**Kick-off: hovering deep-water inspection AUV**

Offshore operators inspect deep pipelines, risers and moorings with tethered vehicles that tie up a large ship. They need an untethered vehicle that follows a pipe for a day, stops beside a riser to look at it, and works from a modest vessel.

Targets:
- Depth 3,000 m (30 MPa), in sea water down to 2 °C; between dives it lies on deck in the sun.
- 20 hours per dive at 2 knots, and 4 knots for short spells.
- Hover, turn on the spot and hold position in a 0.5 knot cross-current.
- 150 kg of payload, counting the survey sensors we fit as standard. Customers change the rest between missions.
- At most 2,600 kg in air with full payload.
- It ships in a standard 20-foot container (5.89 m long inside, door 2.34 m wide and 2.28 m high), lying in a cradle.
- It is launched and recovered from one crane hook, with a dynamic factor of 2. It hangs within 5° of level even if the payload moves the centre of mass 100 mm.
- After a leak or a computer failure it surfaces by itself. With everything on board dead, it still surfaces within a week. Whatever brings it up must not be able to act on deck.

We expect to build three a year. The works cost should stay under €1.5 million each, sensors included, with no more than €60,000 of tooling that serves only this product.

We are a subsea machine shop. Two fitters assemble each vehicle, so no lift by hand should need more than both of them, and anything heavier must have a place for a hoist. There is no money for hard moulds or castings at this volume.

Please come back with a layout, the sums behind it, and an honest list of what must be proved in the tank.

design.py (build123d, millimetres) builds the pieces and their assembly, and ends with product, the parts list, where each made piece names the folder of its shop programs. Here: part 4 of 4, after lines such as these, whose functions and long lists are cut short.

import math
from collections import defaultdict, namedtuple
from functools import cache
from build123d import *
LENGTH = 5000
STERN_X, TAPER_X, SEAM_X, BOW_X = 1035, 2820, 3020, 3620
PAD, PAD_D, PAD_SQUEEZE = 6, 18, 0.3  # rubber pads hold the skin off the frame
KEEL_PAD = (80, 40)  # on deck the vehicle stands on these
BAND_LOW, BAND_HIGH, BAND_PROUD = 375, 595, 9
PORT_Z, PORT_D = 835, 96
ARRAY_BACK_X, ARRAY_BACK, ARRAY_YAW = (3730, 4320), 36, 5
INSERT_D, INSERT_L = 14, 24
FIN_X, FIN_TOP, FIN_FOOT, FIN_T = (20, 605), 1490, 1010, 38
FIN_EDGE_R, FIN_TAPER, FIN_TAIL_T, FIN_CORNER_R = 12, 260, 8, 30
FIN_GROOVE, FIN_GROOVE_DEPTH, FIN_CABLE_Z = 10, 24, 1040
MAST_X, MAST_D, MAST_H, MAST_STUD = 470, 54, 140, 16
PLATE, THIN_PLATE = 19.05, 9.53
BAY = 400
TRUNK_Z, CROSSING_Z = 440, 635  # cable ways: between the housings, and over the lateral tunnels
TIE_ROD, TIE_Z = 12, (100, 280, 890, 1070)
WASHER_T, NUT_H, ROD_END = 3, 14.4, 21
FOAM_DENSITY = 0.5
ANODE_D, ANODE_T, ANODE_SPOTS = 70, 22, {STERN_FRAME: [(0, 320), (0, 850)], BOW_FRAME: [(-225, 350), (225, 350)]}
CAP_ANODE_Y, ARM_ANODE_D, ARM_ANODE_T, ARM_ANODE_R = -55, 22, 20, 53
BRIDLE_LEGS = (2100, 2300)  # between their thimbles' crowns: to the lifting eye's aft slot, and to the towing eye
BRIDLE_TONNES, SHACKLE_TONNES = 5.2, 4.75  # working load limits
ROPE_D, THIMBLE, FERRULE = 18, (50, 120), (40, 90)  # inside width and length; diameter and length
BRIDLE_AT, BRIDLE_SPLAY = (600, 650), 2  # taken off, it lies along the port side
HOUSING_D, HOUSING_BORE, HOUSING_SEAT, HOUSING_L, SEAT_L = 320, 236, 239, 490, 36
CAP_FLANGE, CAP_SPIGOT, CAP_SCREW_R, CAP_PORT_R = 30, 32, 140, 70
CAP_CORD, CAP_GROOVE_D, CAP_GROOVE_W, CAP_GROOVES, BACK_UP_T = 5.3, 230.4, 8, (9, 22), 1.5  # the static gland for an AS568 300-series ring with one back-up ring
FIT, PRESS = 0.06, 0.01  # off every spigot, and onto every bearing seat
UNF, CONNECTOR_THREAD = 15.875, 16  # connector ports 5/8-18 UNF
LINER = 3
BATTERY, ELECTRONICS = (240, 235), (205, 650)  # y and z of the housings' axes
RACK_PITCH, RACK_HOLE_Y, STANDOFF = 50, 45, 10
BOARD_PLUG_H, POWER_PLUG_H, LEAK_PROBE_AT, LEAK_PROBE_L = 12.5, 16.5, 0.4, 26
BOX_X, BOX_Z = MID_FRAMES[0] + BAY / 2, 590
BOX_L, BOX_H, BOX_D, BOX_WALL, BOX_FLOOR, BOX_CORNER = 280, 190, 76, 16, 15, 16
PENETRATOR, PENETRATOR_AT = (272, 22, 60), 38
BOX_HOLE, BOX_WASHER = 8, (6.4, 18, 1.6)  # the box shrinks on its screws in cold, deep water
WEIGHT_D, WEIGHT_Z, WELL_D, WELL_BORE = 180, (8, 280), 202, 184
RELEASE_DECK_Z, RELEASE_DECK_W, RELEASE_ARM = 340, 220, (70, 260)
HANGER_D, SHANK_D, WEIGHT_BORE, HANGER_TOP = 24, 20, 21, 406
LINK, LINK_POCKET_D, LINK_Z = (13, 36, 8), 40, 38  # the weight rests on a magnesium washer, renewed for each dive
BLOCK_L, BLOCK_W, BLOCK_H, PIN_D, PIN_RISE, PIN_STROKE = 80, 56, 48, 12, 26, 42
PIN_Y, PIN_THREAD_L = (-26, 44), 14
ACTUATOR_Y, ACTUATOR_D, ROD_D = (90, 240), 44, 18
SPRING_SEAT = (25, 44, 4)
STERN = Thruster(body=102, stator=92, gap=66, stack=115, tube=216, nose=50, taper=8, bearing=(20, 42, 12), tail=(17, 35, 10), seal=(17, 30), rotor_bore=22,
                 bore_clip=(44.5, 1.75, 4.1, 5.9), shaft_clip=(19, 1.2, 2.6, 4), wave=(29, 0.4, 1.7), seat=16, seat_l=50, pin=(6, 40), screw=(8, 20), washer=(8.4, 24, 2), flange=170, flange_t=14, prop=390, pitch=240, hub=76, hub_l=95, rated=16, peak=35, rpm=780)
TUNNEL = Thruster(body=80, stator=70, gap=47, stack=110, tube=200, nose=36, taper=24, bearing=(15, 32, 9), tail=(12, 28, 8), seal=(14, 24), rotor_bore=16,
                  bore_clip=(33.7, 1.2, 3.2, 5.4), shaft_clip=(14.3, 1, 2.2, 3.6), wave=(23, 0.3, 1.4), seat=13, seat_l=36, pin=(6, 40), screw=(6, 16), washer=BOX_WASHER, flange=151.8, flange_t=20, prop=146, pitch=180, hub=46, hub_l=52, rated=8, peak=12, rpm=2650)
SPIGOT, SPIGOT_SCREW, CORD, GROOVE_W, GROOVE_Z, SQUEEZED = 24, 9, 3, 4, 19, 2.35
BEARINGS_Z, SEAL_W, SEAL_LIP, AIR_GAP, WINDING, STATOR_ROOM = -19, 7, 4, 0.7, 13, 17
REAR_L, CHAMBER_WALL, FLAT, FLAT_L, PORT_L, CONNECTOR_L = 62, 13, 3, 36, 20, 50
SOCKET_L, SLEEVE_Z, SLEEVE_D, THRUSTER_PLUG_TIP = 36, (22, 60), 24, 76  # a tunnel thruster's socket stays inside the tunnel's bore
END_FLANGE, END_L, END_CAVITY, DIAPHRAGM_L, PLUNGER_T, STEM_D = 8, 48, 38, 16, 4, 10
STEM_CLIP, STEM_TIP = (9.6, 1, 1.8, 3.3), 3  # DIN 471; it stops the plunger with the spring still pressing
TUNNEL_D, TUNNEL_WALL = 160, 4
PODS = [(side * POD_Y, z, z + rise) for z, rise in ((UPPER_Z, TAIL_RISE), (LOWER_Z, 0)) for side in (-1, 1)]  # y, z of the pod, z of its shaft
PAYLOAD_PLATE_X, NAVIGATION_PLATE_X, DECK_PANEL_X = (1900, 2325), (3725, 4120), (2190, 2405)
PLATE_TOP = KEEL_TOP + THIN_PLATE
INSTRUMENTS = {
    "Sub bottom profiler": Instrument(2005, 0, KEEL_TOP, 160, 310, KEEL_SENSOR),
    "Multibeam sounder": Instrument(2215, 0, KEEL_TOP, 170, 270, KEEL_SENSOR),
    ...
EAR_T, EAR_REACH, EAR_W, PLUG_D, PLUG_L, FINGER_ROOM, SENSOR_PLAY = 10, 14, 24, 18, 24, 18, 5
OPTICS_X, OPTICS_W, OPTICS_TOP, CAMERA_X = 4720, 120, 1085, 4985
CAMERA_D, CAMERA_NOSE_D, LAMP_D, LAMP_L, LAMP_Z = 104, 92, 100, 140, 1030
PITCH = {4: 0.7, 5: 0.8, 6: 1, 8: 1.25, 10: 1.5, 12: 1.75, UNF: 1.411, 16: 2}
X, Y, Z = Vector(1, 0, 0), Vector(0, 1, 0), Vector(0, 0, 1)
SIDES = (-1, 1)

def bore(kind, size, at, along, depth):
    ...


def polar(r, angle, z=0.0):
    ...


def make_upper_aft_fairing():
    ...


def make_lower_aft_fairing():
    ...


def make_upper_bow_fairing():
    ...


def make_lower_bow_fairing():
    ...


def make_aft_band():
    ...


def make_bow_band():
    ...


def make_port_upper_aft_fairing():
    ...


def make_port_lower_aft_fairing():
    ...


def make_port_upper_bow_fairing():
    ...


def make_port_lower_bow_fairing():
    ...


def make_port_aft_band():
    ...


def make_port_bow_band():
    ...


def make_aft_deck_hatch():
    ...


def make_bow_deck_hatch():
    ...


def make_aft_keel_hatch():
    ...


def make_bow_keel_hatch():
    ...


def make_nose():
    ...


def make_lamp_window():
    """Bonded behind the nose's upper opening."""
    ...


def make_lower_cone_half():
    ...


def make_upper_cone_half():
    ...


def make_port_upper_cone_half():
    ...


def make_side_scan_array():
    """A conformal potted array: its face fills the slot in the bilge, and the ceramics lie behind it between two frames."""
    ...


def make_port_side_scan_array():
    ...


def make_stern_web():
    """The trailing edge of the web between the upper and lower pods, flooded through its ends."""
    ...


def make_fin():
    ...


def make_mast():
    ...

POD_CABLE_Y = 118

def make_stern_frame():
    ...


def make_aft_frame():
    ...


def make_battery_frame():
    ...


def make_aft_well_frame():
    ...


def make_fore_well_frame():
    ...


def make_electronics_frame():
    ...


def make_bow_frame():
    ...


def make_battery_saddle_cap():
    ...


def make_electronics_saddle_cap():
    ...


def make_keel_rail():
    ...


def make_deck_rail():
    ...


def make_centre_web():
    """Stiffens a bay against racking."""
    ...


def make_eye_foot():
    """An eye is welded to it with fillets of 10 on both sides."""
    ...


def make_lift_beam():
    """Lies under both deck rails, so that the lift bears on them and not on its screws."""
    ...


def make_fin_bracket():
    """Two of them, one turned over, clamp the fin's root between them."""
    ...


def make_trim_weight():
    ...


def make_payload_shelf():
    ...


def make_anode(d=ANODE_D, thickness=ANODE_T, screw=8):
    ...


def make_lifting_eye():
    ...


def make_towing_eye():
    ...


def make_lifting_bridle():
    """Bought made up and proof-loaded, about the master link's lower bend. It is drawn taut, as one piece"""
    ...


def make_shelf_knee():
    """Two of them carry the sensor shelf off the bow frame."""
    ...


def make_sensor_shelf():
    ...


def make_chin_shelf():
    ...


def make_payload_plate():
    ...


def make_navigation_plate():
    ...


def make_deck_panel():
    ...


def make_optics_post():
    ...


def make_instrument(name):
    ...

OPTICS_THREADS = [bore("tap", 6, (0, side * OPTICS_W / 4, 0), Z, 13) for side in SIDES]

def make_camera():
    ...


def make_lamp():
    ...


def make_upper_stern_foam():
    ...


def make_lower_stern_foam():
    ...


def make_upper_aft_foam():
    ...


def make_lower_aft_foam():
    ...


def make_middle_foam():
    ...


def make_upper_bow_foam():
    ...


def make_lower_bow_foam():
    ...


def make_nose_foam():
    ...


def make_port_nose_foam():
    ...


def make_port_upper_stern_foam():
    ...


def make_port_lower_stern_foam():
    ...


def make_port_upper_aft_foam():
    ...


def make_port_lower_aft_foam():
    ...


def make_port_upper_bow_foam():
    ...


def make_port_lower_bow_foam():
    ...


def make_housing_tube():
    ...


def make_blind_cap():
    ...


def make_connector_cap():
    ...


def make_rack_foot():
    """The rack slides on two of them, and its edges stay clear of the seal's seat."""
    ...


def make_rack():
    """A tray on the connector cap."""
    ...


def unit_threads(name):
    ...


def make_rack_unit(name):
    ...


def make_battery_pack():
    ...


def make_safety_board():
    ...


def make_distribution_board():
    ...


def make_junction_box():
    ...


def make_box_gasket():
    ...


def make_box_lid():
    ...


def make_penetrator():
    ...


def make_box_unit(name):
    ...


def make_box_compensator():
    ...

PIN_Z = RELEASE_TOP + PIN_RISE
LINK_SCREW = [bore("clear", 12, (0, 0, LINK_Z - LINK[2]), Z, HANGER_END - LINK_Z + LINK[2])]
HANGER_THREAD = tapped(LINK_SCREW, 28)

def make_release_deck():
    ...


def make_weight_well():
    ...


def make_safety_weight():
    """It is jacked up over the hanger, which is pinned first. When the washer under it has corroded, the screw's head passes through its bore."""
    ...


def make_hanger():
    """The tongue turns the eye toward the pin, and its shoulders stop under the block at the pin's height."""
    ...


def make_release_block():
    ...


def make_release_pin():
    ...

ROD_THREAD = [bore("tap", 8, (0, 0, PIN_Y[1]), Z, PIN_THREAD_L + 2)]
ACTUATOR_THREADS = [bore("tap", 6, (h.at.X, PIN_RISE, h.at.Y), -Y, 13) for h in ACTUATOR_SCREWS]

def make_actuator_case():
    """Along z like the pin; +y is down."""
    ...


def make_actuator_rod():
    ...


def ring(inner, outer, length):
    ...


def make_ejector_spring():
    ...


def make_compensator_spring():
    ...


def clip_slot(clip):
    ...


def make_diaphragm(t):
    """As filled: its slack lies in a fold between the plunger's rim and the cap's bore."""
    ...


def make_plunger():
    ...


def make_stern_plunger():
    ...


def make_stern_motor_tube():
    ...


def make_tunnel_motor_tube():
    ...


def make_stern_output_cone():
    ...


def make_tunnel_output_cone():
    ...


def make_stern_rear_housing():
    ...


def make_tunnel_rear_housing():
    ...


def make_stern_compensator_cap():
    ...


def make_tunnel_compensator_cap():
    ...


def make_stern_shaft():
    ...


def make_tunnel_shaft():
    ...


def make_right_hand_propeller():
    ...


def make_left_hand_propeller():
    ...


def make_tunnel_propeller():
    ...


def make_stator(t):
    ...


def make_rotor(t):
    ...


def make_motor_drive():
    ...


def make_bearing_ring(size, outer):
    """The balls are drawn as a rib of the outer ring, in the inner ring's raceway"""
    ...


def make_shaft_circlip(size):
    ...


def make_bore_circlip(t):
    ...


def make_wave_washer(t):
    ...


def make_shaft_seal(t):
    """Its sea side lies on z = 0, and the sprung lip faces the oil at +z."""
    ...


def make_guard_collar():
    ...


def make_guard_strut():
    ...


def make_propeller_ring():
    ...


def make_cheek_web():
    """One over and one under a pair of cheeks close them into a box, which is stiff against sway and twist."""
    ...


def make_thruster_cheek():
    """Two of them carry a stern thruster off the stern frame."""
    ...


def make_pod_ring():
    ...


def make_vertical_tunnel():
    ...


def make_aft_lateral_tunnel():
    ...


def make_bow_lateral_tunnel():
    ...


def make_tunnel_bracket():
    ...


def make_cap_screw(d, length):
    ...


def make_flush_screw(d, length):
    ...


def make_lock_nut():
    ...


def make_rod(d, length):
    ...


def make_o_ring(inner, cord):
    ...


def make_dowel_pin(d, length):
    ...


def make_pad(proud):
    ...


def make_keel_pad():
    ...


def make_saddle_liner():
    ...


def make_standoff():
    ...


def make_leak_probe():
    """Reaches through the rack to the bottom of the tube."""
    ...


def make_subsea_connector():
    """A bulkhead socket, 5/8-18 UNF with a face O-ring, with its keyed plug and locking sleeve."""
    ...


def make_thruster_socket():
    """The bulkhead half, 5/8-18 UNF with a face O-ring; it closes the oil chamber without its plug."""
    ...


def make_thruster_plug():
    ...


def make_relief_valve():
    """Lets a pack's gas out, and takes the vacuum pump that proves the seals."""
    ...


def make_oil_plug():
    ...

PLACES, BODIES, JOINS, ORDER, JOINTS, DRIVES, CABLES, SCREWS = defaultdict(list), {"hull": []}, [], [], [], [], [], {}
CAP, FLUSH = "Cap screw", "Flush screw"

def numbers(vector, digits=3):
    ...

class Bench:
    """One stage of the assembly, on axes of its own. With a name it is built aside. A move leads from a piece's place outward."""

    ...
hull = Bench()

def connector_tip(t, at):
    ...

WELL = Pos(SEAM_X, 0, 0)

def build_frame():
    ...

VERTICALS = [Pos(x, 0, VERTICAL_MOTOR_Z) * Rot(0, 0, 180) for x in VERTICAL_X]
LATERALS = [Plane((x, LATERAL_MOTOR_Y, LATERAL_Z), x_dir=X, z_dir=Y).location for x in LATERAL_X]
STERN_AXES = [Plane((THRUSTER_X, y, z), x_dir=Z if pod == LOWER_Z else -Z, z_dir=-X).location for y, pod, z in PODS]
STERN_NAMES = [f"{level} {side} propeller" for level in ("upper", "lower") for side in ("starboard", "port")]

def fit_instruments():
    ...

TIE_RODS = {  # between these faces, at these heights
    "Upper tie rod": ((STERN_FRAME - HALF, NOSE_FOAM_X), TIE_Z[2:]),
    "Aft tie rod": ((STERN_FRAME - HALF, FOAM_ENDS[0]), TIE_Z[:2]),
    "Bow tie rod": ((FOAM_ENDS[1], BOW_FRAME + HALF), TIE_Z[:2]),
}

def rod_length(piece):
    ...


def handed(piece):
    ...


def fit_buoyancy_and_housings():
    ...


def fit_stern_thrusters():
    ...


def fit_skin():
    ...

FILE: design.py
def load_weight():
    """The hanger is pinned by hand. The weight follows on a jack, and its screw goes in through the jack's ring."""
    well, body = Bench(WELL), "safety weight"
    well.step([well.place("Hanger", body=body)], -Z * (HANGER_TOP + 10), aside={copy: numbers(hull.way(Y * PIN_STROKE)) for copy in BODIES["release pin"]})
    # The spring and its seat leave with the weight; it is drawn at its fitted length throughout
    well.put("Spring seat", -Z * HANGER_TOP, at=Pos(0, 0, RELEASE_DECK_Z - SPRING_SEAT[2]), body=body)
    well.put("Ejector spring", -Z * HANGER_TOP, at=Pos(0, 0, WEIGHT_Z[1]), body=body)
    well.put("Safety weight", -Z * HANGER_TOP, body=body)
    well.put("Corrodible link", -Z * LINK_Z, at=Pos(0, 0, LINK_Z - LINK[2]), body=body)
    well.screw(CAP, 35, LINK_SCREW, body)


def lay_out_bridle():
    """It is deck gear: shackled on for launch and recovery, and taken off for the dive."""
    hull.put("Lifting bridle", Z * 200, at=Pos(*BRIDLE_AT, THIMBLE[0] / 2 + ROPE_D))


# ---- Cable runs: power to starboard, signals to port
# The ties that hold them to the frame and the guards on its edges are left out
OUTLET_Z = BOX_Z - BOX_H / 2 - PENETRATOR[1]
BESIDE_TUNNEL = TUNNEL_D / 2 + 15
CAP_TIP = HOUSING_L / 2 + CAP_FLANGE + CONNECTOR_L


def run(d, lane, way, *corners):
    """From a junction box down into its lane of the trunk (y, z), and on along it fore or aft to the first corner's x."""
    y, z = lane
    x = BOX_X + way * (140 - 2 * (OUTLET_Z - z))
    hull.cable(d, (x, y, OUTLET_Z), (x, y, z), (corners[0], y, z), *corners[1:])


def plug_of(name):
    unit = INSTRUMENTS[name]
    return Vector(unit.x, unit.y, unit.z + unit.height + PLUG_L)


def underside(name):
    unit = INSTRUMENTS[name]
    return Vector(unit.x, unit.y, unit.z - unit.below)


def lay_power_cables():
    aft, fore = BOX_X + CAP_TIP, BOX_X + 2 * BAY - CAP_TIP
    spread, low, high = polar(CAP_PORT_R, 30).X, CAP_PORT_R / 2, CAP_PORT_R
    for tip, x, level, over in ((aft, aft + 32, 441, 441), (fore, fore - 32, 427, 412)):
        socket = BATTERY[1] + high
        run(10, (-24, level), 1, x, (x, -24, 510), (x, BATTERY[0], 510), (x, BATTERY[0], socket), (tip, BATTERY[0], socket))
        run(10, (-72, over), 1, x, (x, -BATTERY[0], over), (x, -BATTERY[0], socket), (tip, -BATTERY[0], socket))
    inner, level = BATTERY[0] - spread, BATTERY[1] + low
    for side in SIDES:  # the battery bus: cell monitors, the main switch's loop and the leak probes
        hull.cable(8, (aft, side * (BATTERY[0] + spread), level), (fore, side * (BATTERY[0] + spread), level))
    run(8, (58, 448), 1, 2880, (2880, inner, 448), (aft + 27, inner, 448), (aft + 27, inner, level), (aft, inner, level))
    run(8, (70, 448), 1, 2860, (2860, 70, 500), (2860, -inner, 500), (2910, -inner, 410), (aft + 27, -inner, 410), (aft + 27, -inner, level), (aft, -inner, level))
    hull.cable(8, *[(BOX_X, y, z) for y, z in ((30, OUTLET_Z), (30, TRUNK_Z), (-30, TRUNK_Z), (-30, OUTLET_Z))])  # the drives' CAN pair and the contactor's coil
    y, z = ELECTRONICS[0], ELECTRONICS[1] + low
    run(10, (-72, 427), 1, SEAM_X, (SEAM_X, -72, 600), (SEAM_X, -spread - y, 600), (SEAM_X, -spread - y, z), (fore, -spread - y, z))  # the converters' feed
    run(14, (70, 427), 1, 2960, (2960, 70, 600), (2960, spread - y, z), (fore, spread - y, z))  # the sensors' 24 V
    run(14, (70, 411), 1, fore - 45, (fore - 45, 70, z - 60), (fore - 45, y - spread, z), (fore, y - spread, z))  # the trunk
    socket = underside("Charge socket")
    run(10, (-24, 412), -1, 2410, (2366, -5.5, 412), (socket.X, -5.5, 412), (socket.X, -5.5, socket.Z - 100), socket - Z * 40, socket)
    top = ELECTRONICS[1] + high
    hull.cable(14, (fore, -y, top), (fore - 50, -y, top), (fore - 50, y, top), (fore, y, top))
    hull.cable(8, (fore, y + spread, z), (SEAM_X, y + spread, z), (SEAM_X, y + 85, PIN_Z), (SEAM_X, ACTUATOR_Y[1], PIN_Z))

    def past_aft_tunnels(lane, x, z):
        return [x, (x, lane, z), (1800, lane, z), (1600, -BESIDE_TUNNEL, z), (1310, -BESIDE_TUNNEL, z)]

    for k, (at, (y, pod, shaft_z)) in enumerate(zip(STERN_AXES, PODS)):
        tip, side, lane, z = connector_tip(STERN, at), math.copysign(1, y), (-24 - 16 * k, 441), 665 - 14 * k
        clear, x = tip.Z + math.copysign(32, tip.Z - shaft_z), 1180
        run(10, lane, -1, *past_aft_tunnels(lane[0], 2300, z), (x, side * 30, z), (x, side * 30, pod), (x, side * POD_CABLE_Y, pod), (990, side * POD_CABLE_Y, pod), (900, side * (POD_CABLE_Y + 10), pod + math.copysign(30, tip.Z - shaft_z)), (700, y, clear), (tip.X, y, clear), tip)
    tip = connector_tip(TUNNEL, VERTICALS[0])
    run(10, (-24, 427), -1, *past_aft_tunnels(-24, 2200, 607)[:-1], (tip.X - 36, -BESIDE_TUNNEL, 607), (tip.X - 36, 0, 500), tip - X * 36, tip)
    tip = connector_tip(TUNNEL, LATERALS[0])
    run(10, (-40, 427), -1, tip.X + 32, (tip.X + 32, tip.Y, 427), tip + X * 32, tip)
    tip = connector_tip(TUNNEL, VERTICALS[1])
    run(10, (-40, 427), 1, tip.X - 32, tip - X * 32, tip)
    tip = connector_tip(TUNNEL, LATERALS[1])
    run(10, (-40, 441), 1, 3980, (3980, -40, 620), (4060, -40, 620), (4140, -BESIDE_TUNNEL, 620), (tip.X + 36, -BESIDE_TUNNEL, 620), tip + X * 36, tip)


def lay_signal_cables():
    for name, lane, way in (("Doppler log", 22, 1), ("Altimeter", 33, 1), ("Pipe profiler", 44, 1), ("Multibeam sounder", 22, -1)):
        plug = plug_of(name)
        run(6, (lane, 430), way, plug.X, plug + Z * 30, plug)
    plug = plug_of("Sub bottom profiler")
    run(6, (33, 430), -1, 2130, (2080, 0, plug.Z + 20), plug + Z * 20, plug)
    for side, lane in zip(SIDES, (44, 55)):
        run(6, (lane, 420), 1, 3711, (3711, side * 385, 80), (ARRAY_BACK_X[0], side * 385, 80))
    sonar, gauge, probe, stub = plug_of("Obstacle sonar"), plug_of("Depth sensor"), plug_of("CTD probe"), INSTRUMENTS["Acoustic transducer"]
    optics = OPTICS_X - PLATE - PLUG_L
    ends = [
        (4420, [(4420, 60, LAMP_Z), (4640, 60, LAMP_Z), (4640, 0, LAMP_Z), (optics, 0, LAMP_Z)]),
        (4445, [(4445, 60, PORT_Z), (4640, 60, PORT_Z), (4640, 0, PORT_Z), (optics, 0, PORT_Z)]),
        (4470, [(4470, 0, 760), (stub.x - stub.d / 2, 0, 760)]),
        (4500, [(4500, BESIDE_TUNNEL, probe.Z + 30), (probe.X, BESIDE_TUNNEL, probe.Z + 30), probe + Z * 30, probe]),
        (sonar.X, [sonar + Z * 60, sonar]),
        (4600, [(4600, gauge.Y, gauge.Z + 35), gauge + Z * 35, gauge]),
    ]
    for k, (x, corners) in enumerate(ends):
        lane, z, rise = 22 + 11 * (k % 3), 655 - 10 * k, 3900 + 50 * (k // 3)
        run(6, (lane, 450 - 10 * (k // 3)), 1, rise, (rise, lane, z), (4060, lane, z), (4140, BESIDE_TUNNEL, z), (x, BESIDE_TUNNEL, z), *corners)
    for name, lane, y, z in (("Depth switch", 22, 0, 500), ("Main switch", 33, 5, 500), ("Data socket", 55, -5, 500), ("Deck plug", 66, 5, 540)):
        end = underside(name)  # they rise between the foam blocks
        run(6, (lane, 450), -1, end.X, (end.X, lane, z), (end.X, y, z + 60), *[(end.X, y, end.Z - 100), end - Z * 40] * bool(y), end)
    corner = FIN_CORNER_R * (2 - math.sqrt(2))
    fin = [(1260, 2, FIN_CABLE_Z), (MAST_X + corner, 2, FIN_CABLE_Z), (MAST_X, 2, FIN_CABLE_Z + corner), (MAST_X, 2, FIN_TOP - 40)]
    run(6, (44, 450), -1, 2300, (2300, 44, CROSSING_Z), (1800, 44, CROSSING_Z), (1600, BESIDE_TUNNEL, 700), (1260, BESIDE_TUNNEL, 700), *fin)


for stage in (build_frame, fit_instruments, fit_buoyancy_and_housings, fit_stern_thrusters, fit_skin, load_weight, lay_out_bridle, lay_power_cables, lay_signal_cables):
    stage()


def copies(piece, part):
    return [at * part for at in PLACES[piece]]


# ======== Pieces
YELLOW, BLACK = "#f0c814", "#2e3034"
ALUMINIUM, SHEET_ALUMINIUM, STAINLESS, ACETAL = "aluminium 6061-T6", "aluminium 5052-H32", "stainless steel 316", "acetal (POM)"
FAIRINGS = [name for piece in ("Upper aft fairing", "Lower aft fairing", "Upper bow fairing", "Lower bow fairing", "Upper cone half") for name, _ in handed(piece)]
MADE = [  # material, finish, pieces
    ("ASA", f"{YELLOW} plastic", [*FAIRINGS, "Lower cone half", "Nose", "Aft deck hatch", "Bow deck hatch", "Aft keel hatch", "Bow keel hatch"]),
    ("ASA", f"{BLACK} plastic", ["Aft band", "Port aft band", "Bow band", "Port bow band"]),
    ("acrylic", "clear", ["Lamp window", "Box lid"]),
    ("HDPE", f"{YELLOW} plastic", ["Fin", "Pod ring"]),
    ("PA12", f"{YELLOW} paint", ["Stern web"]),
    ("PA12", "#d8dade plastic", ["Right hand propeller", "Left hand propeller", "Tunnel propeller"]),
    ("PVC", "dark grey plastic", ["Vertical tunnel", "Aft lateral tunnel", "Bow lateral tunnel", "Weight well"]),
    (ALUMINIUM, "aluminium", ["Aft frame", "Battery frame", "Aft well frame", "Fore well frame", "Electronics frame", "Bow frame", "Centre web", "Lift beam",
                              "Battery saddle cap", "Electronics saddle cap", "Sensor shelf", "Chin shelf", "Payload plate", "Navigation plate", "Optics post", "Release deck",
                              "Thruster cheek", "Tunnel bracket", "Cheek web", "Shelf knee", "Payload shelf", "Deck panel"]),
    (ALUMINIUM, f"{YELLOW} paint", ["Stern frame", "Fin bracket", "Guard collar", "Guard strut"]),
    (SHEET_ALUMINIUM, f"{YELLOW} paint", ["Propeller ring"]),
    (SHEET_ALUMINIUM, "aluminium", ["Rack"]),
    (ALUMINIUM, "light grey paint", ["Keel rail", "Deck rail"]),
    (ALUMINIUM, f"{BLACK} paint", ["Lifting eye", "Towing eye", "Eye foot"]),
    (ALUMINIUM, "black anodised aluminium", ["Housing tube", "Blind cap", "Connector cap",
                                             *(f"{size} {part}" for size in ("Stern", "Tunnel") for part in ("motor tube", "output cone", "rear housing"))]),
    (STAINLESS, "stainless steel", ["Stern shaft", "Tunnel shaft", "Hanger"]),
    ("phosphor bronze", "bronze", ["Release pin"]),
    ("stainless steel 304", "stainless steel", ["Ejector spring", "Compensator spring"]),
    ("mild steel S235", f"{YELLOW} paint", ["Safety weight"]),
    ("mild steel S235", "light grey paint", ["Trim weight"]),
    (ACETAL, "black plastic", ["Junction box", "Release block", "Stern compensator cap", "Tunnel compensator cap", "Plunger", "Stern plunger", "Rack foot"]),
    ("rubber NBR", "black rubber", ["Box gasket"]),
    ("FR4", "green plastic", ["Safety board", "Distribution board"]),
]


def female(holes):
    return [{"male": False, "d": h.size, "pitch": PITCH[h.size], "from": numbers(h.at), "to": numbers(h.at + h.along * h.depth)} for h in holes]


def male(d, start, end):
    return [{"male": True, "d": d, "pitch": PITCH[d], "from": [0, 0, start], "to": [0, 0, end]}]


def bought(name, material, finish=None, grams=None, **words):
    return {"bought": name, "material": material, "finish": finish or material, **({"grams": round(grams)} if grams else {}), **words}


def thruster_parts(size, t, bearings, stator_grams, rotor_grams):
    motor = f"frameless brushless motor {t.stator} x {t.stack}, 150 V, {t.rated} N m, {t.rpm} rpm, Hall sensors, runs in oil"
    rings = {f"{size} {place} bearing {part} ring": {"bought": f"BEARING {code}"} for place, code in zip(("thrust", "tail"), bearings) for part in ("inner", "outer")}
    return rings | {
        f"{size} motor stator": bought(motor, "copper", grams=stator_grams),
        f"{size} motor rotor": bought(motor, "steel", grams=rotor_grams),
        f"{size} shaft seal": bought(f"rotary shaft seal {t.seal[0]} x {t.seal[1]} x {SEAL_W}, type A", "rubber NBR", "black rubber"),
        f"{size} shaft circlip": bought(f"shaft circlip DIN 471 {t.bearing[0]} x {t.shaft_clip[1]}, groove {t.shaft_clip[0]} x {clip_slot(t.shaft_clip):.3g}", "spring steel", "blackened spring steel", flexible=True),
        f"{size} bore circlip": bought(f"bore circlip DIN 472 {t.bearing[1]} x {t.bore_clip[1]}, groove {t.bore_clip[0]} x {clip_slot(t.bore_clip):.3g}", "spring steel", "blackened spring steel", flexible=True),
        f"{size} wave washer": bought(f"wave spring washer for bearing {bearings[1]}, {t.tail[1] - 0.4} x {t.wave[0]} x {t.wave[1]}", "spring steel", "bright steel", flexible=True),
        f"{size} O-ring": bought(f"ORING {round(t.stator - 2 * SQUEEZED)}x{CORD}", "rubber NBR", "black rubber"),
        f"{size} diaphragm": bought(f"rolling diaphragm {t.body - 30}, fabric reinforced", "rubber NBR", "black rubber"),
        f"{size} drive pin": bought(f"ISO2338 {t.pin[0]}x{t.pin[1]}", STAINLESS, "stainless steel"),
    }


SENSORS = {  # each rated to 3000 m
    "Sub bottom profiler": ("sub-bottom profiler 2-16 kHz, 24 V 30 W", 18000),
    "Multibeam sounder": ("multibeam echo sounder 400 kHz, 24 V 60 W", 16000),
    "Doppler log": ("Doppler velocity log 600 kHz, 24 V 8 W", 11000),
    "Altimeter": ("altimeter 200 kHz, 24 V 2 W", 1100),
    "Pipe profiler": ("profiling sonar 1 MHz, 24 V 8 W", 3500),
    "Obstacle sonar": ("obstacle avoidance sonar 300 kHz, 24 V 10 W", 3800),
    "Pinger": ("acoustic pinger 37.5 kHz with its own cell", 400),
    "Depth sensor": ("quartz depth sensor, 24 V 1 W", 500),
    "CTD probe": ("conductivity, temperature and depth probe, 24 V 2 W", 2000),
    "Acoustic transducer": ("acoustic modem and transponder, 24 V 20 W", 1800),
    "Deck plug": ("shorting plug with three links in its socket: stop, emergency pack and release", 200),
    "Main switch": ("sealed rotary switch for the packs' contactors, 24 V 2 A", 200),
    "Data socket": ("Ethernet socket with its blanking cap", 200),
    "Charge socket": ("charging socket 200 V 40 A with pilot contacts and blanking cap", 200),
    "Depth switch": ("pressure switch 24 V 3 A that closes 2 m under water", 150),
}
RACK_PARTS = {
    "Battery pack": ("lithium-ion battery pack 150 V 5500 Wh, with cell monitor on CAN, thermistors, 60 A fuse, and contactor with enable loop", 30000),
    "Vehicle computer": ("vehicle computer 12 V 25 W, with two CAN ports", 800),
    "Payload computer": ("payload computer with storage, 12 V 40 W", 900),
    "Ethernet switch": ("Ethernet switch 16 ports, 12 V 8 W", 400),
    "Inertial unit": ("fibre-optic inertial navigation unit, 24 V 12 W", 2500),
    "Insulation monitor": ("insulation monitor for 150 V, 12 V 2 W", 300),
    "Main converter": ("isolated converter 150 V to 24 V 600 W", 1200),
    "Logic converter": ("isolated converter 150 V to 12 V 150 W", 500),
    "Emergency battery": ("emergency pack 21.6 V 13 Ah of primary lithium cells, with protection", 800),
}
BOX_PARTS = {  # each works in oil at 300 bar
    "Fuse block": ("fuse block with busbars 200 V 250 A: 4 pack studs, 8 fuses of 30 A, one of 40 A, one of 10 A, and CAN terminals", 900),
    "Thruster contactor": ("solid-state contactor 200 V 250 A with precharge, control 24 V", 800),
    "Terminal strip": ("three-tier terminal strip, 72 ways, 150 V 10 A", 450),
    "Sensor multiplexer": ("sensor multiplexer 24 V 15 W: 8 Ethernet and 8 serial ports, and a side-scan transceiver", 600),
}
ACTUATOR = f"subsea linear actuator 24 V 600 N, stroke {PIN_STROKE}, with potentiometer, oil-filled"
ARRAY = bought("side-scan sonar array 400 kHz, potted, 3000 m", "polyurethane", f"{BLACK} plastic", 4500)
BOUGHT = {
    **{piece: bought(name, STAINLESS, "stainless steel") for piece, name in SCREWS.items()},
    **{piece: bought(f"ROD M{TIE_ROD}x{rod_length(piece)}", STAINLESS, "stainless steel") for piece in TIE_RODS},
    **thruster_parts("Stern", STERN, (6004, 6003), 3300, 2500),
    **thruster_parts("Tunnel", TUNNEL, (6002, 6001), 2050, 1230),
    **{piece: bought(f"{name}, 3000 m", "titanium grade 2", "#e6e4cf plastic" if piece == "Acoustic transducer" else "dark grey plastic", grams) for piece, (name, grams) in SENSORS.items()},
    **{piece: bought(name, "aluminium", "blue plastic" if "pack" in name else None, grams, threads=female(unit_threads(piece))) for piece, (name, grams) in RACK_PARTS.items()},
    **{piece: bought(f"pressure-tolerant {name}", "PA6", "grey plastic", grams) for piece, (name, grams) in BOX_PARTS.items()},
    "Side scan array": ARRAY,
    "Port side scan array": ARRAY,
    "Camera": bought("colour video camera 24 V 8 W, 3000 m", "titanium grade 2", "black plastic", 4500, threads=female(OPTICS_THREADS)),
    "Lamp": bought("LED searchlight 24 V 100 W, 3000 m", "titanium grade 2", "aluminium", 2200, threads=female(OPTICS_THREADS)),
    "Mast": bought("potted radio and satellite antenna, with flasher and beacon on their own cells and pressure switch, 3000 m", "polyurethane", f"{BLACK} plastic", 550, threads=male(MAST_STUD, 0, -40)),
    "Motor drive": bought("pressure-tolerant brushless motor driver 150 V 25 A, CAN", "aluminium", "green plastic", 40),
    "Actuator case": bought(ACTUATOR, "aluminium", "black anodised aluminium", 800, threads=female(ACTUATOR_THREADS)),
    "Actuator rod": bought(ACTUATOR, STAINLESS, "stainless steel", 130, threads=female(ROD_THREAD)),
    "Subsea connector": bought("wet-mate bulkhead connector 5/8-18 UNF with keyed plug, 600 V 70 A with a signal pair", STAINLESS, "black rubber", 90, threads=male(UNF, 0, -CONNECTOR_THREAD)),
    "Signal connector": bought("wet-mate bulkhead connector 5/8-18 UNF with keyed plug, 21 contacts of 5 A", STAINLESS, "black rubber", 90, threads=male(UNF, 0, -CONNECTOR_THREAD)),
    "Bus terminator": bought("wet-mate bulkhead connector 5/8-18 UNF, 21 contacts, with a CAN terminating plug", STAINLESS, "black rubber", 90, threads=male(UNF, 0, -CONNECTOR_THREAD)),
    "Thruster socket": bought("bulkhead socket 5/8-18 UNF, 600 V 30 A with a signal pair", STAINLESS, "black rubber", 60, threads=male(UNF, 0, -CONNECTOR_THREAD) + male(16, SLEEVE_Z[0], SOCKET_L)),
    "Thruster plug": bought("keyed cable plug with locking sleeve, 600 V 30 A with a signal pair", "polyurethane", "black rubber", 40, threads=female([bore("tap", 16, Z * SLEEVE_Z[0], Z, SOCKET_L - SLEEVE_Z[0])])),
    "Plunger circlip": bought(f"shaft circlip DIN 471 {STEM_D} x {STEM_CLIP[1]}, groove {STEM_CLIP[0]} x {clip_slot(STEM_CLIP):.3g}", STAINLESS, "stainless steel", flexible=True),
    "Oil plug": bought("screw plug M10 with O-ring", STAINLESS, "stainless steel", threads=male(10, 0, -8)),
    "Penetrator": bought("moulded header with face seal and keyed sockets for 24 cables", "polyurethane", "black plastic", 500),
    "Box compensator": bought("bladder compensator 0.15 l, M16", "PA6", "black rubber", 180, threads=male(16, 0, -BOX_WALL)),
    "Standoff": bought(f"male-female hexagon standoff M4 x {STANDOFF}", "brass", threads=male(4, 0, -6) + female([bore("tap", 4, Z * STANDOFF, -Z, 8)])),
    "Housing O-ring": bought(f"ORING {round(CAP_GROOVE_D)}x{CAP_CORD}", "rubber NBR", "black rubber"),
    "Back-up ring": bought(f"back-up ring {CAP_GROOVE_D} x {HOUSING_SEAT} x {BACK_UP_T}, 90 Shore A", "rubber NBR", "black rubber"),
    "Saddle liner": bought(f"rubber band {HOUSING_D} x {LINER}", "rubber EPDM", "black rubber"),
    "Fairing pad": bought(f"self-adhesive rubber washer M6 x {PAD_D} x {PAD}", "rubber EPDM", "black rubber"),
    "Band pad": bought(f"self-adhesive rubber washer M6 x {PAD_D} x {PAD + BAND_PROUD}", "rubber EPDM", "black rubber"),
    **{f"Large washer M{d}": bought(f"large washer ISO7093 M{d}", STAINLESS, "stainless steel") for d in (6, 8, TIE_ROD)},
    "Threaded insert": bought(f"bond-in threaded insert M8 x {INSERT_D} x {INSERT_L}", STAINLESS, "stainless steel", threads=female([bore("tap", 8, (0, 0, 0), Z, INSERT_L)])),
    "Anode": bought(f"sacrificial disc anode {ANODE_D} x {ANODE_T}", "zinc"),
    "Thruster anode": bought(f"sacrificial button anode {ARM_ANODE_D} x {ARM_ANODE_T}", "zinc"),
    "Corrodible link": bought(f"galvanic timed release washer {LINK[0]} x {LINK[1]} x {LINK[2]}, five days in sea water", "magnesium", "aluminium", 12),
    "Leak probe": bought("water leak probe M8, two electrodes", "brass", threads=male(8, 0, -LEAK_PROBE_L)),
    "Keel pad": bought(f"self-adhesive rubber pad {KEEL_PAD[0]} x {KEEL_PAD[1]} x {PAD}", "rubber EPDM", "black rubber"),
    "Spring seat": bought("ISO7089 M24", STAINLESS, "stainless steel"),
    "Relief valve": bought("pressure relief valve 0.7 bar with vacuum port, 5/8-18 UNF, face O-ring", STAINLESS, "stainless steel", threads=male(UNF, 0, -CONNECTOR_THREAD)),
    "Lock nut": bought("ISO7040 M12", STAINLESS, "stainless steel"),
    "Lifting bridle": bought(f"two-leg wire rope sling EN 13414-1, WLL {BRIDLE_TONNES} t to 45 degrees, galvanised 6x36 IWRC rope of {ROPE_D}, legs {BRIDLE_LEGS[0]} tagged aft and "
                             f"{BRIDLE_LEGS[1]} tagged fore, with master link and two bolt-type bow shackles of {SHACKLE_TONNES} t", "galvanised steel", "zinc steel", 12500),
}
PLANNED_THREADS = {"Hanger": female(HANGER_THREAD), "Release pin": male(8, PIN_Y[1], PIN_Y[1] + PIN_THREAD_L)}


def bearing_fits(size, t):
    front, tail = BEARINGS_Z + t.bearing[2], SPIGOT - t.tube - t.tail[2] / 2
    seats = {"shaft": ("js6", [(t.bearing[0] + PRESS, front), (t.tail[0] + PRESS, tail)]), "output cone": ("H7", [(t.bearing[1], front)]), "rear housing": ("H7", [(t.tail[1], tail)])}
    return {f"{size} {part}": {"general": "ISO 2768-mK", "features": [{"at": [d / 2, 0, z], "size": band} for d, z in rounds]} for part, (band, rounds) in seats.items()}


def seal_fits():
    """The gap behind a housing's O-rings stays under 0.18."""
    seat = [{"at": [HOUSING_SEAT / 2, 0, side * (HOUSING_L - SEAT_L) / 2], "size": "H8"} for side in SIDES]
    cap = [{"at": [(HOUSING_SEAT - FIT) / 2, 0, -sum(CAP_GROOVES) / 2], "size": "h7"}, *({"at": [CAP_GROOVE_D / 2, 0, -z], "size": "h9"} for z in CAP_GROOVES)]
    return {piece: {"general": "ISO 2768-mK", "features": rounds} for piece, rounds in (("Housing tube", seat), ("Blind cap", cap), ("Connector cap", cap))}


def pieces(foam_blocks):
    made = {name: {"folder": name.lower().replace(" ", "_"), "material": material, "finish": finish} for material, finish, names in MADE for name in names}
    for name, threads in PLANNED_THREADS.items():
        made[name]["threads"] = threads
    return made | BOUGHT | {name: bought("rigid syntactic buoyancy block for 3000 m, cut to shape", "epoxy filled with hollow glass spheres", "white paint", block.volume * FOAM_DENSITY / 1000) for name, block in foam_blocks.items()}


if __name__ == "__main__":
    foam_blocks = {
        "Lower stern foam": make_lower_stern_foam(),
        "Port lower stern foam": make_port_lower_stern_foam(),
        "Lower aft foam": make_lower_aft_foam(),
        "Port lower aft foam": make_port_lower_aft_foam(),
        "Lower bow foam": make_lower_bow_foam(),
        "Port lower bow foam": make_port_lower_bow_foam(),
        "Upper stern foam": make_upper_stern_foam(),
        "Port upper stern foam": make_port_upper_stern_foam(),
        "Upper aft foam": make_upper_aft_foam(),
        "Port upper aft foam": make_port_upper_aft_foam(),
        "Upper bow foam": make_upper_bow_foam(),
        "Port upper bow foam": make_port_upper_bow_foam(),
        "Nose foam": make_nose_foam(),
        "Port nose foam": make_port_nose_foam(),
        "Middle foam": make_middle_foam(),
    }

    assembly = Compound(children=[
        *copies("Centre web", make_centre_web()),  # Centre web
        *copies("Battery frame", make_battery_frame()),  # Battery frame
        *copies("Aft well frame", make_aft_well_frame()),  # Aft well frame
        *copies("Release deck", make_release_deck()),  # Release deck
        *copies("Weight well", make_weight_well()),  # Weight well
        *copies("Release block", make_release_block()),  # Release block
        *copies("Actuator case", make_actuator_case()),  # Actuator case
        *copies("Actuator rod", make_actuator_rod()),  # Actuator rod
        *copies("Release pin", make_release_pin()),  # Release pin
        *copies("Fore well frame", make_fore_well_frame()),  # Fore well frame
        *copies("Electronics frame", make_electronics_frame()),  # Electronics frame
        *copies("Keel rail", make_keel_rail()),  # Keel rail
        *copies("Deck rail", make_deck_rail()),  # Deck rail
        *copies("Aft frame", make_aft_frame()),  # Aft frame
        *copies("Stern frame", make_stern_frame()),  # Stern frame
        *copies("Bow frame", make_bow_frame()),  # Bow frame
        *copies("Lift beam", make_lift_beam()),  # Lift beam
        *copies("Lifting eye", make_lifting_eye()),  # Lifting eye
        *copies("Towing eye", make_towing_eye()),  # Towing eye
        *copies("Eye foot", make_eye_foot()),  # Eye foot
        *copies("Trim weight", make_trim_weight()),  # Trim weight
        *copies("Anode", make_anode()),  # Anode
        *copies("Thruster cheek", make_thruster_cheek()),  # Thruster cheek
        *copies("Pod ring", make_pod_ring()),  # Pod ring
        *copies("Cheek web", make_cheek_web()),  # Cheek web
        *copies("Stern web", make_stern_web()),  # Stern web
        *copies("Threaded insert", ring(8, INSERT_D, INSERT_L)),  # Threaded insert
        *copies("Fin", make_fin()),  # Fin
        *copies("Fin bracket", make_fin_bracket()),  # Fin bracket
        *copies("Mast", make_mast()),  # Mast
        *copies("Payload plate", make_payload_plate()),  # Payload plate
        *copies("Sub bottom profiler", make_instrument("Sub bottom profiler")),  # Sub bottom profiler
        *copies("Multibeam sounder", make_instrument("Multibeam sounder")),  # Multibeam sounder
        *copies("Navigation plate", make_navigation_plate()),  # Navigation plate
        *copies("Doppler log", make_instrument("Doppler log")),  # Doppler log
        *copies("Altimeter", make_instrument("Altimeter")),  # Altimeter
        *copies("Pipe profiler", make_instrument("Pipe profiler")),  # Pipe profiler
        *copies("Deck panel", make_deck_panel()),  # Deck panel
        *copies("Deck plug", make_instrument("Deck plug")),  # Deck plug
        *copies("Main switch", make_instrument("Main switch")),  # Main switch
        *copies("Data socket", make_instrument("Data socket")),  # Data socket
        *copies("Charge socket", make_instrument("Charge socket")),  # Charge socket
        *copies("Depth switch", make_instrument("Depth switch")),  # Depth switch
        *copies("Tunnel shaft", make_tunnel_shaft()),  # Tunnel shaft
        *copies("Tunnel thrust bearing inner ring", make_bearing_ring(TUNNEL.bearing, outer=False)),  # Tunnel thrust bearing inner ring
        *copies("Tunnel thrust bearing outer ring", make_bearing_ring(TUNNEL.bearing, outer=True)),  # Tunnel thrust bearing outer ring
        *copies("Tunnel shaft circlip", make_shaft_circlip(TUNNEL.shaft_clip)),  # Tunnel shaft circlip
        *copies("Tunnel output cone", make_tunnel_output_cone()),  # Tunnel output cone
        *copies("Tunnel shaft seal", make_shaft_seal(TUNNEL)),  # Tunnel shaft seal
        *copies("Tunnel O-ring", make_o_ring(round(TUNNEL.stator - 2 * SQUEEZED), CORD)),  # Tunnel O-ring
        *copies("Tunnel bore circlip", make_bore_circlip(TUNNEL)),  # Tunnel bore circlip
        *copies("Tunnel motor rotor", make_rotor(TUNNEL)),  # Tunnel motor rotor
        *copies("Tunnel tail bearing inner ring", make_bearing_ring(TUNNEL.tail, outer=False)),  # Tunnel tail bearing inner ring
        *copies("Tunnel tail bearing outer ring", make_bearing_ring(TUNNEL.tail, outer=True)),  # Tunnel tail bearing outer ring
        *copies("Tunnel motor tube", make_tunnel_motor_tube()),  # Tunnel motor tube
        *copies("Tunnel motor stator", make_stator(TUNNEL)),  # Tunnel motor stator
        *copies("Tunnel rear housing", make_tunnel_rear_housing()),  # Tunnel rear housing
        *copies("Tunnel wave washer", make_wave_washer(TUNNEL)),  # Tunnel wave washer
        *copies("Motor drive", make_motor_drive()),  # Motor drive
        *copies("Thruster socket", make_thruster_socket()),  # Thruster socket
        *copies("Thruster anode", make_anode(ARM_ANODE_D, ARM_ANODE_T, screw=5)),  # Thruster anode
        *copies("Tunnel diaphragm", make_diaphragm(TUNNEL)),  # Tunnel diaphragm
        *copies("Plunger", make_plunger()),  # Plunger
        *copies("Compensator spring", make_compensator_spring()),  # Compensator spring
        *copies("Plunger circlip", make_shaft_circlip(STEM_CLIP)),  # Plunger circlip
        *copies("Tunnel compensator cap", make_tunnel_compensator_cap()),  # Tunnel compensator cap
        *copies("Oil plug", make_oil_plug()),  # Oil plug
        *copies("Tunnel drive pin", make_dowel_pin(*TUNNEL.pin)),  # Tunnel drive pin
        *copies("Tunnel propeller", make_tunnel_propeller()),  # Tunnel propeller
        *copies("Vertical tunnel", make_vertical_tunnel()),  # Vertical tunnel
        *copies("Tunnel bracket", make_tunnel_bracket()),  # Tunnel bracket
        *copies("Thruster plug", make_thruster_plug()),  # Thruster plug
        *copies("Subsea connector", make_subsea_connector()),  # Subsea connector
        *copies("Aft lateral tunnel", make_aft_lateral_tunnel()),  # Aft lateral tunnel
        *copies("Bow lateral tunnel", make_bow_lateral_tunnel()),  # Bow lateral tunnel
        *copies("Chin shelf", make_chin_shelf()),  # Chin shelf
        *copies("Obstacle sonar", make_instrument("Obstacle sonar")),  # Obstacle sonar
        *copies("Pinger", make_instrument("Pinger")),  # Pinger
        *copies("Depth sensor", make_instrument("Depth sensor")),  # Depth sensor
        *copies("Sensor shelf", make_sensor_shelf()),  # Sensor shelf
        *copies("Shelf knee", make_shelf_knee()),  # Shelf knee
        *copies("Optics post", make_optics_post()),  # Optics post
        *copies("Camera", make_camera()),  # Camera
        *copies("Lamp", make_lamp()),  # Lamp
        *copies("CTD probe", make_instrument("CTD probe")),  # CTD probe
        *copies("Acoustic transducer", make_instrument("Acoustic transducer")),  # Acoustic transducer
        *copies("Lower stern foam", foam_blocks["Lower stern foam"]),  # Lower stern foam
        *copies("Port lower stern foam", foam_blocks["Port lower stern foam"]),  # Port lower stern foam
        *copies("Lower aft foam", foam_blocks["Lower aft foam"]),  # Lower aft foam
        *copies("Port lower aft foam", foam_blocks["Port lower aft foam"]),  # Port lower aft foam
        *copies("Lower bow foam", foam_blocks["Lower bow foam"]),  # Lower bow foam
        *copies("Port lower bow foam", foam_blocks["Port lower bow foam"]),  # Port lower bow foam
        *copies("Aft tie rod", make_rod(TIE_ROD, rod_length("Aft tie rod"))),  # Aft tie rod
        *copies("Large washer M12", ring(13, 37, WASHER_T)),  # Large washer M12
        *copies("Lock nut", make_lock_nut()),  # Lock nut
        *copies("Bow tie rod", make_rod(TIE_ROD, rod_length("Bow tie rod"))),  # Bow tie rod
        *copies("Junction box", make_junction_box()),  # Junction box
        *copies("Fuse block", make_box_unit("Fuse block")),  # Fuse block
        *copies("Thruster contactor", make_box_unit("Thruster contactor")),  # Thruster contactor
        *copies("Terminal strip", make_box_unit("Terminal strip")),  # Terminal strip
        *copies("Sensor multiplexer", make_box_unit("Sensor multiplexer")),  # Sensor multiplexer
        *copies("Penetrator", make_penetrator()),  # Penetrator
        *copies("Box compensator", make_box_compensator()),  # Box compensator
        *copies("Box gasket", make_box_gasket()),  # Box gasket
        *copies("Box lid", make_box_lid()),  # Box lid
        *copies("Large washer M6", ring(*BOX_WASHER)),  # Large washer M6
        *copies("Payload shelf", make_payload_shelf()),  # Payload shelf
        *copies("Connector cap", make_connector_cap()),  # Connector cap
        *copies("Housing O-ring", make_o_ring(round(CAP_GROOVE_D), CAP_CORD)),  # Housing O-ring
        *copies("Back-up ring", ring(CAP_GROOVE_D, HOUSING_SEAT, BACK_UP_T)),  # Back-up ring
        *copies("Signal connector", make_subsea_connector()),  # Signal connector
        *copies("Bus terminator", make_subsea_connector()),  # Bus terminator
        *copies("Relief valve", make_relief_valve()),  # Relief valve
        *copies("Rack", make_rack()),  # Rack
        *copies("Rack foot", make_rack_foot()),  # Rack foot
        *copies("Battery pack", make_battery_pack()),  # Battery pack
        *copies("Housing tube", make_housing_tube()),  # Housing tube
        *copies("Blind cap", make_blind_cap()),  # Blind cap
        *copies("Saddle liner", make_saddle_liner()),  # Saddle liner
        *copies("Battery saddle cap", make_battery_saddle_cap()),  # Battery saddle cap
        *copies("Main converter", make_rack_unit("Main converter")),  # Main converter
        *copies("Logic converter", make_rack_unit("Logic converter")),  # Logic converter
        *copies("Insulation monitor", make_rack_unit("Insulation monitor")),  # Insulation monitor
        *copies("Emergency battery", make_rack_unit("Emergency battery")),  # Emergency battery
        *copies("Standoff", make_standoff()),  # Standoff
        *copies("Distribution board", make_distribution_board()),  # Distribution board
        *copies("Electronics saddle cap", make_electronics_saddle_cap()),  # Electronics saddle cap
        *copies("Vehicle computer", make_rack_unit("Vehicle computer")),  # Vehicle computer
        *copies("Payload computer", make_rack_unit("Payload computer")),  # Payload computer
        *copies("Ethernet switch", make_rack_unit("Ethernet switch")),  # Ethernet switch
        *copies("Inertial unit", make_rack_unit("Inertial unit")),  # Inertial unit
        *copies("Safety board", make_safety_board()),  # Safety board
        *copies("Leak probe", make_leak_probe()),  # Leak probe
        *copies("Upper stern foam", foam_blocks["Upper stern foam"]),  # Upper stern foam
        *copies("Port upper stern foam", foam_blocks["Port upper stern foam"]),  # Port upper stern foam
        *copies("Upper aft foam", foam_blocks["Upper aft foam"]),  # Upper aft foam
        *copies("Port upper aft foam", foam_blocks["Port upper aft foam"]),  # Port upper aft foam
        *copies("Upper bow foam", foam_blocks["Upper bow foam"]),  # Upper bow foam
        *copies("Port upper bow foam", foam_blocks["Port upper bow foam"]),  # Port upper bow foam
        *copies("Nose foam", foam_blocks["Nose foam"]),  # Nose foam
        *copies("Port nose foam", foam_blocks["Port nose foam"]),  # Port nose foam
        *copies("Middle foam", foam_blocks["Middle foam"]),  # Middle foam
        *copies("Upper tie rod", make_rod(TIE_ROD, rod_length("Upper tie rod"))),  # Upper tie rod
        *copies("Stern shaft", make_stern_shaft()),  # Stern shaft
        *copies("Stern thrust bearing inner ring", make_bearing_ring(STERN.bearing, outer=False)),  # Stern thrust bearing inner ring
        *copies("Stern thrust bearing outer ring", make_bearing_ring(STERN.bearing, outer=True)),  # Stern thrust bearing outer ring
        *copies("Stern shaft circlip", make_shaft_circlip(STERN.shaft_clip)),  # Stern shaft circlip
        *copies("Stern output cone", make_stern_output_cone()),  # Stern output cone
        *copies("Stern shaft seal", make_shaft_seal(STERN)),  # Stern shaft seal
        *copies("Stern O-ring", make_o_ring(round(STERN.stator - 2 * SQUEEZED), CORD)),  # Stern O-ring
        *copies("Stern bore circlip", make_bore_circlip(STERN)),  # Stern bore circlip
        *copies("Stern motor rotor", make_rotor(STERN)),  # Stern motor rotor
        *copies("Stern tail bearing inner ring", make_bearing_ring(STERN.tail, outer=False)),  # Stern tail bearing inner ring
        *copies("Stern tail bearing outer ring", make_bearing_ring(STERN.tail, outer=True)),  # Stern tail bearing outer ring
        *copies("Stern motor tube", make_stern_motor_tube()),  # Stern motor tube
        *copies("Stern motor stator", make_stator(STERN)),  # Stern motor stator
        *copies("Stern rear housing", make_stern_rear_housing()),  # Stern rear housing
        *copies("Stern wave washer", make_wave_washer(STERN)),  # Stern wave washer
        *copies("Stern diaphragm", make_diaphragm(STERN)),  # Stern diaphragm
        *copies("Stern plunger", make_stern_plunger()),  # Stern plunger
        *copies("Stern compensator cap", make_stern_compensator_cap()),  # Stern compensator cap
        *copies("Stern drive pin", make_dowel_pin(*STERN.pin)),  # Stern drive pin
        *copies("Upper cone half", make_upper_cone_half()),  # Upper cone half
        *copies("Port upper cone half", make_port_upper_cone_half()),  # Port upper cone half
        *copies("Fairing pad", make_pad(0)),  # Fairing pad
        *copies("Guard collar", make_guard_collar()),  # Guard collar
        *copies("Guard strut", make_guard_strut()),  # Guard strut
        *copies("Propeller ring", make_propeller_ring()),  # Propeller ring
        *copies("Right hand propeller", make_right_hand_propeller()),  # Right hand propeller
        *copies("Large washer M8", ring(*STERN.washer)),  # Large washer M8
        *copies("Left hand propeller", make_left_hand_propeller()),  # Left hand propeller
        *copies("Lower cone half", make_lower_cone_half()),  # Lower cone half
        *copies("Lower aft fairing", make_lower_aft_fairing()),  # Lower aft fairing
        *copies("Port lower aft fairing", make_port_lower_aft_fairing()),  # Port lower aft fairing
        *copies("Lower bow fairing", make_lower_bow_fairing()),  # Lower bow fairing
        *copies("Port lower bow fairing", make_port_lower_bow_fairing()),  # Port lower bow fairing
        *copies("Upper aft fairing", make_upper_aft_fairing()),  # Upper aft fairing
        *copies("Port upper aft fairing", make_port_upper_aft_fairing()),  # Port upper aft fairing
        *copies("Upper bow fairing", make_upper_bow_fairing()),  # Upper bow fairing
        *copies("Port upper bow fairing", make_port_upper_bow_fairing()),  # Port upper bow fairing
        *copies("Side scan array", make_side_scan_array()),  # Side scan array
        *copies("Port side scan array", make_port_side_scan_array()),  # Port side scan array
        *copies("Nose", make_nose()),  # Nose
        *copies("Lamp window", make_lamp_window()),  # Lamp window
        *copies("Band pad", make_pad(BAND_PROUD)),  # Band pad
        *copies("Aft band", make_aft_band()),  # Aft band
        *copies("Port aft band", make_port_aft_band()),  # Port aft band
        *copies("Bow band", make_bow_band()),  # Bow band
        *copies("Port bow band", make_port_bow_band()),  # Port bow band
        *copies("Keel pad", make_keel_pad()),  # Keel pad
        *copies("Aft deck hatch", make_aft_deck_hatch()),  # Aft deck hatch
        *copies("Bow deck hatch", make_bow_deck_hatch()),  # Bow deck hatch
        *copies("Aft keel hatch", make_aft_keel_hatch()),  # Aft keel hatch
        *copies("Bow keel hatch", make_bow_keel_hatch()),  # Bow keel hatch
        *copies("Safety weight", make_safety_weight()),  # Safety weight
        *copies("Hanger", make_hanger()),  # Hanger
        *copies("Ejector spring", make_ejector_spring()),  # Ejector spring
        *copies("Spring seat", ring(*SPRING_SEAT)),  # Spring seat
        *copies("Corrodible link", ring(*LINK)),  # Corrodible link
        *copies("Lifting bridle", make_lifting_bridle()),  # Lifting bridle
        *copies("Cap screw M4x8, locking patch", make_cap_screw(4, 8)),  # Cap screw M4x8, locking patch
        *copies("Cap screw M4x16, locking patch", make_cap_screw(4, 16)),  # Cap screw M4x16, locking patch
        *copies("Cap screw M5x30, locking patch", make_cap_screw(5, 30)),  # Cap screw M5x30, locking patch
        *copies("Cap screw M6x16, locking patch", make_cap_screw(6, 16)),  # Cap screw M6x16, locking patch
        *copies("Cap screw M6x20, locking patch", make_cap_screw(6, 20)),  # Cap screw M6x20, locking patch
        *copies("Cap screw M6x30, locking patch", make_cap_screw(6, 30)),  # Cap screw M6x30, locking patch
        *copies("Cap screw M6x35, locking patch", make_cap_screw(6, 35)),  # Cap screw M6x35, locking patch
        *copies("Cap screw M8x20, locking patch", make_cap_screw(8, 20)),  # Cap screw M8x20, locking patch
        *copies("Cap screw M8x30, locking patch", make_cap_screw(8, 30)),  # Cap screw M8x30, locking patch
        *copies("Cap screw M8x40, locking patch", make_cap_screw(8, 40)),  # Cap screw M8x40, locking patch
        *copies("Cap screw M8x50, locking patch", make_cap_screw(8, 50)),  # Cap screw M8x50, locking patch
        *copies("Cap screw M8x60, locking patch", make_cap_screw(8, 60)),  # Cap screw M8x60, locking patch
        *copies("Cap screw M8x70, locking patch", make_cap_screw(8, 70)),  # Cap screw M8x70, locking patch
        *copies("Cap screw M10x40, locking patch", make_cap_screw(10, 40)),  # Cap screw M10x40, locking patch
        *copies("Cap screw M10x80, locking patch", make_cap_screw(10, 80)),  # Cap screw M10x80, locking patch
        *copies("Cap screw M10x100, locking patch", make_cap_screw(10, 100)),  # Cap screw M10x100, locking patch
        *copies("Cap screw M12x35, locking patch", make_cap_screw(12, 35)),  # Cap screw M12x35, locking patch
        *copies("Cap screw M12x40, locking patch", make_cap_screw(12, 40)),  # Cap screw M12x40, locking patch
        *copies("Flush screw M5x12, locking patch", make_flush_screw(5, 12)),  # Flush screw M5x12, locking patch
        *copies("Flush screw M5x16, locking patch", make_flush_screw(5, 16)),  # Flush screw M5x16, locking patch
        *copies("Flush screw M5x20, locking patch", make_flush_screw(5, 20)),  # Flush screw M5x20, locking patch
        *copies("Flush screw M6x25, locking patch", make_flush_screw(6, 25)),  # Flush screw M6x25, locking patch
        *copies("Flush screw M6x30, locking patch", make_flush_screw(6, 30)),  # Flush screw M6x30, locking patch
        *copies("Flush screw M6x35, locking patch", make_flush_screw(6, 35)),  # Flush screw M6x35, locking patch
        *copies("Flush screw M8x40, locking patch", make_flush_screw(8, 40)),  # Flush screw M8x40, locking patch
        *copies("Flush screw M8x60, locking patch", make_flush_screw(8, 60)),  # Flush screw M8x60, locking patch
        *copies("Flush screw M10x70, locking patch", make_flush_screw(10, 70)),  # Flush screw M10x70, locking patch
    ])

    # Supply rails
    #   150 V: four packs of 5.5 kWh, each with its own fuse and contactor, to the power box's busbars (cables of 10). The main switch on deck
    #     closes the loop that lets their contactors in; with it open, nothing outside a pack is live. The charge socket joins the busbars
    #     by a fuse of 40 A, and the converters by one of 10 A (cables of 10). The insulation monitor watches both poles against the sea.
    #   150 V switched: thruster contactor and eight fuses of 30 A in the power box, to eight motor drivers (cable of 10 with the CAN pair).
    #     A stern motor takes 10 A at its rating and 23 A at its peak, a tunnel motor 17 A and 25 A: 108 A and 192 A in all, 27 A and 48 A a pack.
    #     Each driver feeds its stator's phases and reads its Hall sensors; there are no brakes.
    #   24 V, 12 A of the main converter's 25: to the inertial unit, by the link cable (14) to the safety board, and by the distribution
    #     board's four fuses and the signal box to sonars, log, altimeter, probes, camera, lamp, modem and mast (cables of 6).
    #     The pinger has a cell of its own, and so have the mast's flasher and beacon, which a pressure switch starts at the surface.
    #   12 V, 6 A of the logic converter's 12: by the link cable to the computers and the switch.
    #   21.6 V emergency: its own pack beside the safety board, which draws on it only when the 24 V has failed.
    # Signals. The trunk (14) from the control housing to the signal box has 18 cores: Ethernet 4, two CAN pairs, coil 2, leak 2, deck plug 6.
    #   Drive bus: vehicle computer, trunk, the cable between the boxes (8), the drivers. Battery bus: trunk, then through the four packs (8).
    #   The multiplexer puts the sensors, the side-scan arrays and the data socket on the trunk's Ethernet.
    # Safety. The board holds the thruster contactor in, and drives the release actuator (cable of 8). A leak in any of the six housings
    #   or a lost watchdog drops the contactor and the weight. If nothing answers, the weight's magnesium washer lets it go.
    #   The actuator's supply runs through the deck plug and the depth switch, so the weight cannot drop in air; a deck lead in the
    #   plug's socket works the pin for loading. Pulling the plug also drops the contactor and parts the emergency pack.
    # The conductors inside connectors, penetrators and terminal strips are not drawn
    product = {
        "name": "Alistar hovering deep-water inspection AUV",
        "yearly": 3,
        "pieces": pieces(foam_blocks),
        "bodies": BODIES,
        "joins": JOINS,
        "joints": JOINTS + [
            {"name": "release pin", "type": "slide", "on": "hull", "moves": "release pin", "at": numbers(hull.point((SEAM_X, 0, PIN_Z))), "axis": numbers(hull.way(Y)), "range": [0, PIN_STROKE]},
            {"name": "safety weight", "type": "slide", "on": "hull", "moves": "safety weight", "at": numbers(hull.point((SEAM_X, 0, WEIGHT_Z[1]))), "axis": [0, 0, -1], "range": [0, HANGER_TOP],
             "after": {"release pin": PIN_STROKE}, "comes_out": True, "holds_by": ["Release pin-1", "Hanger-1"]},
        ],
        "stops": [{"joint": "release pin", "at": end, "between": ["Actuator rod-1", "Actuator case-1"]} for end in (0, PIN_STROKE)],
        "drives": DRIVES + [{"joint": "release pin", "by": ["Actuator case-1", "Actuator rod-1"], "rated": 600, "peak": 900, "speed": 10, "brake": True}],
        "tools": [{"on": "Payload plate-1", "at": numbers(hull.point((sum(PAYLOAD_PLATE_X) / 2, 0, PLATE_TOP))), "payload_kg": 150}],
        "balances": True,  # it swims
        "beside": ["Lifting bridle-1"],
        "tolerances": bearing_fits("Stern", STERN) | bearing_fits("Tunnel", TUNNEL) | seal_fits(),
        "cables": CABLES,
        "order": ORDER,
        "show": [
            {"move": {f"{end} vertical propeller": -1080 for end in ("aft", "bow")}, "seconds": 1.2},
            {"move": {"aft lateral propeller": -1080, "bow lateral propeller": 1080}, "seconds": 1.2},
            {"move": {axis: 1440 * way for axis, way in zip(STERN_NAMES, (-1, 1, 1, -1))}, "light": True, "seconds": 3.6, "steady": True},
        ],
        # 2100 kg, and 2300 with the full payload; the watts are the mean over a dive
        "spec": {"size": [LENGTH, None, None], "grams": 2100000, "depth_m": 3000, "volts": 150, "watts": 1100, "run_hours": 20, "ip": 68, "use": "wet, outdoor"},
    }
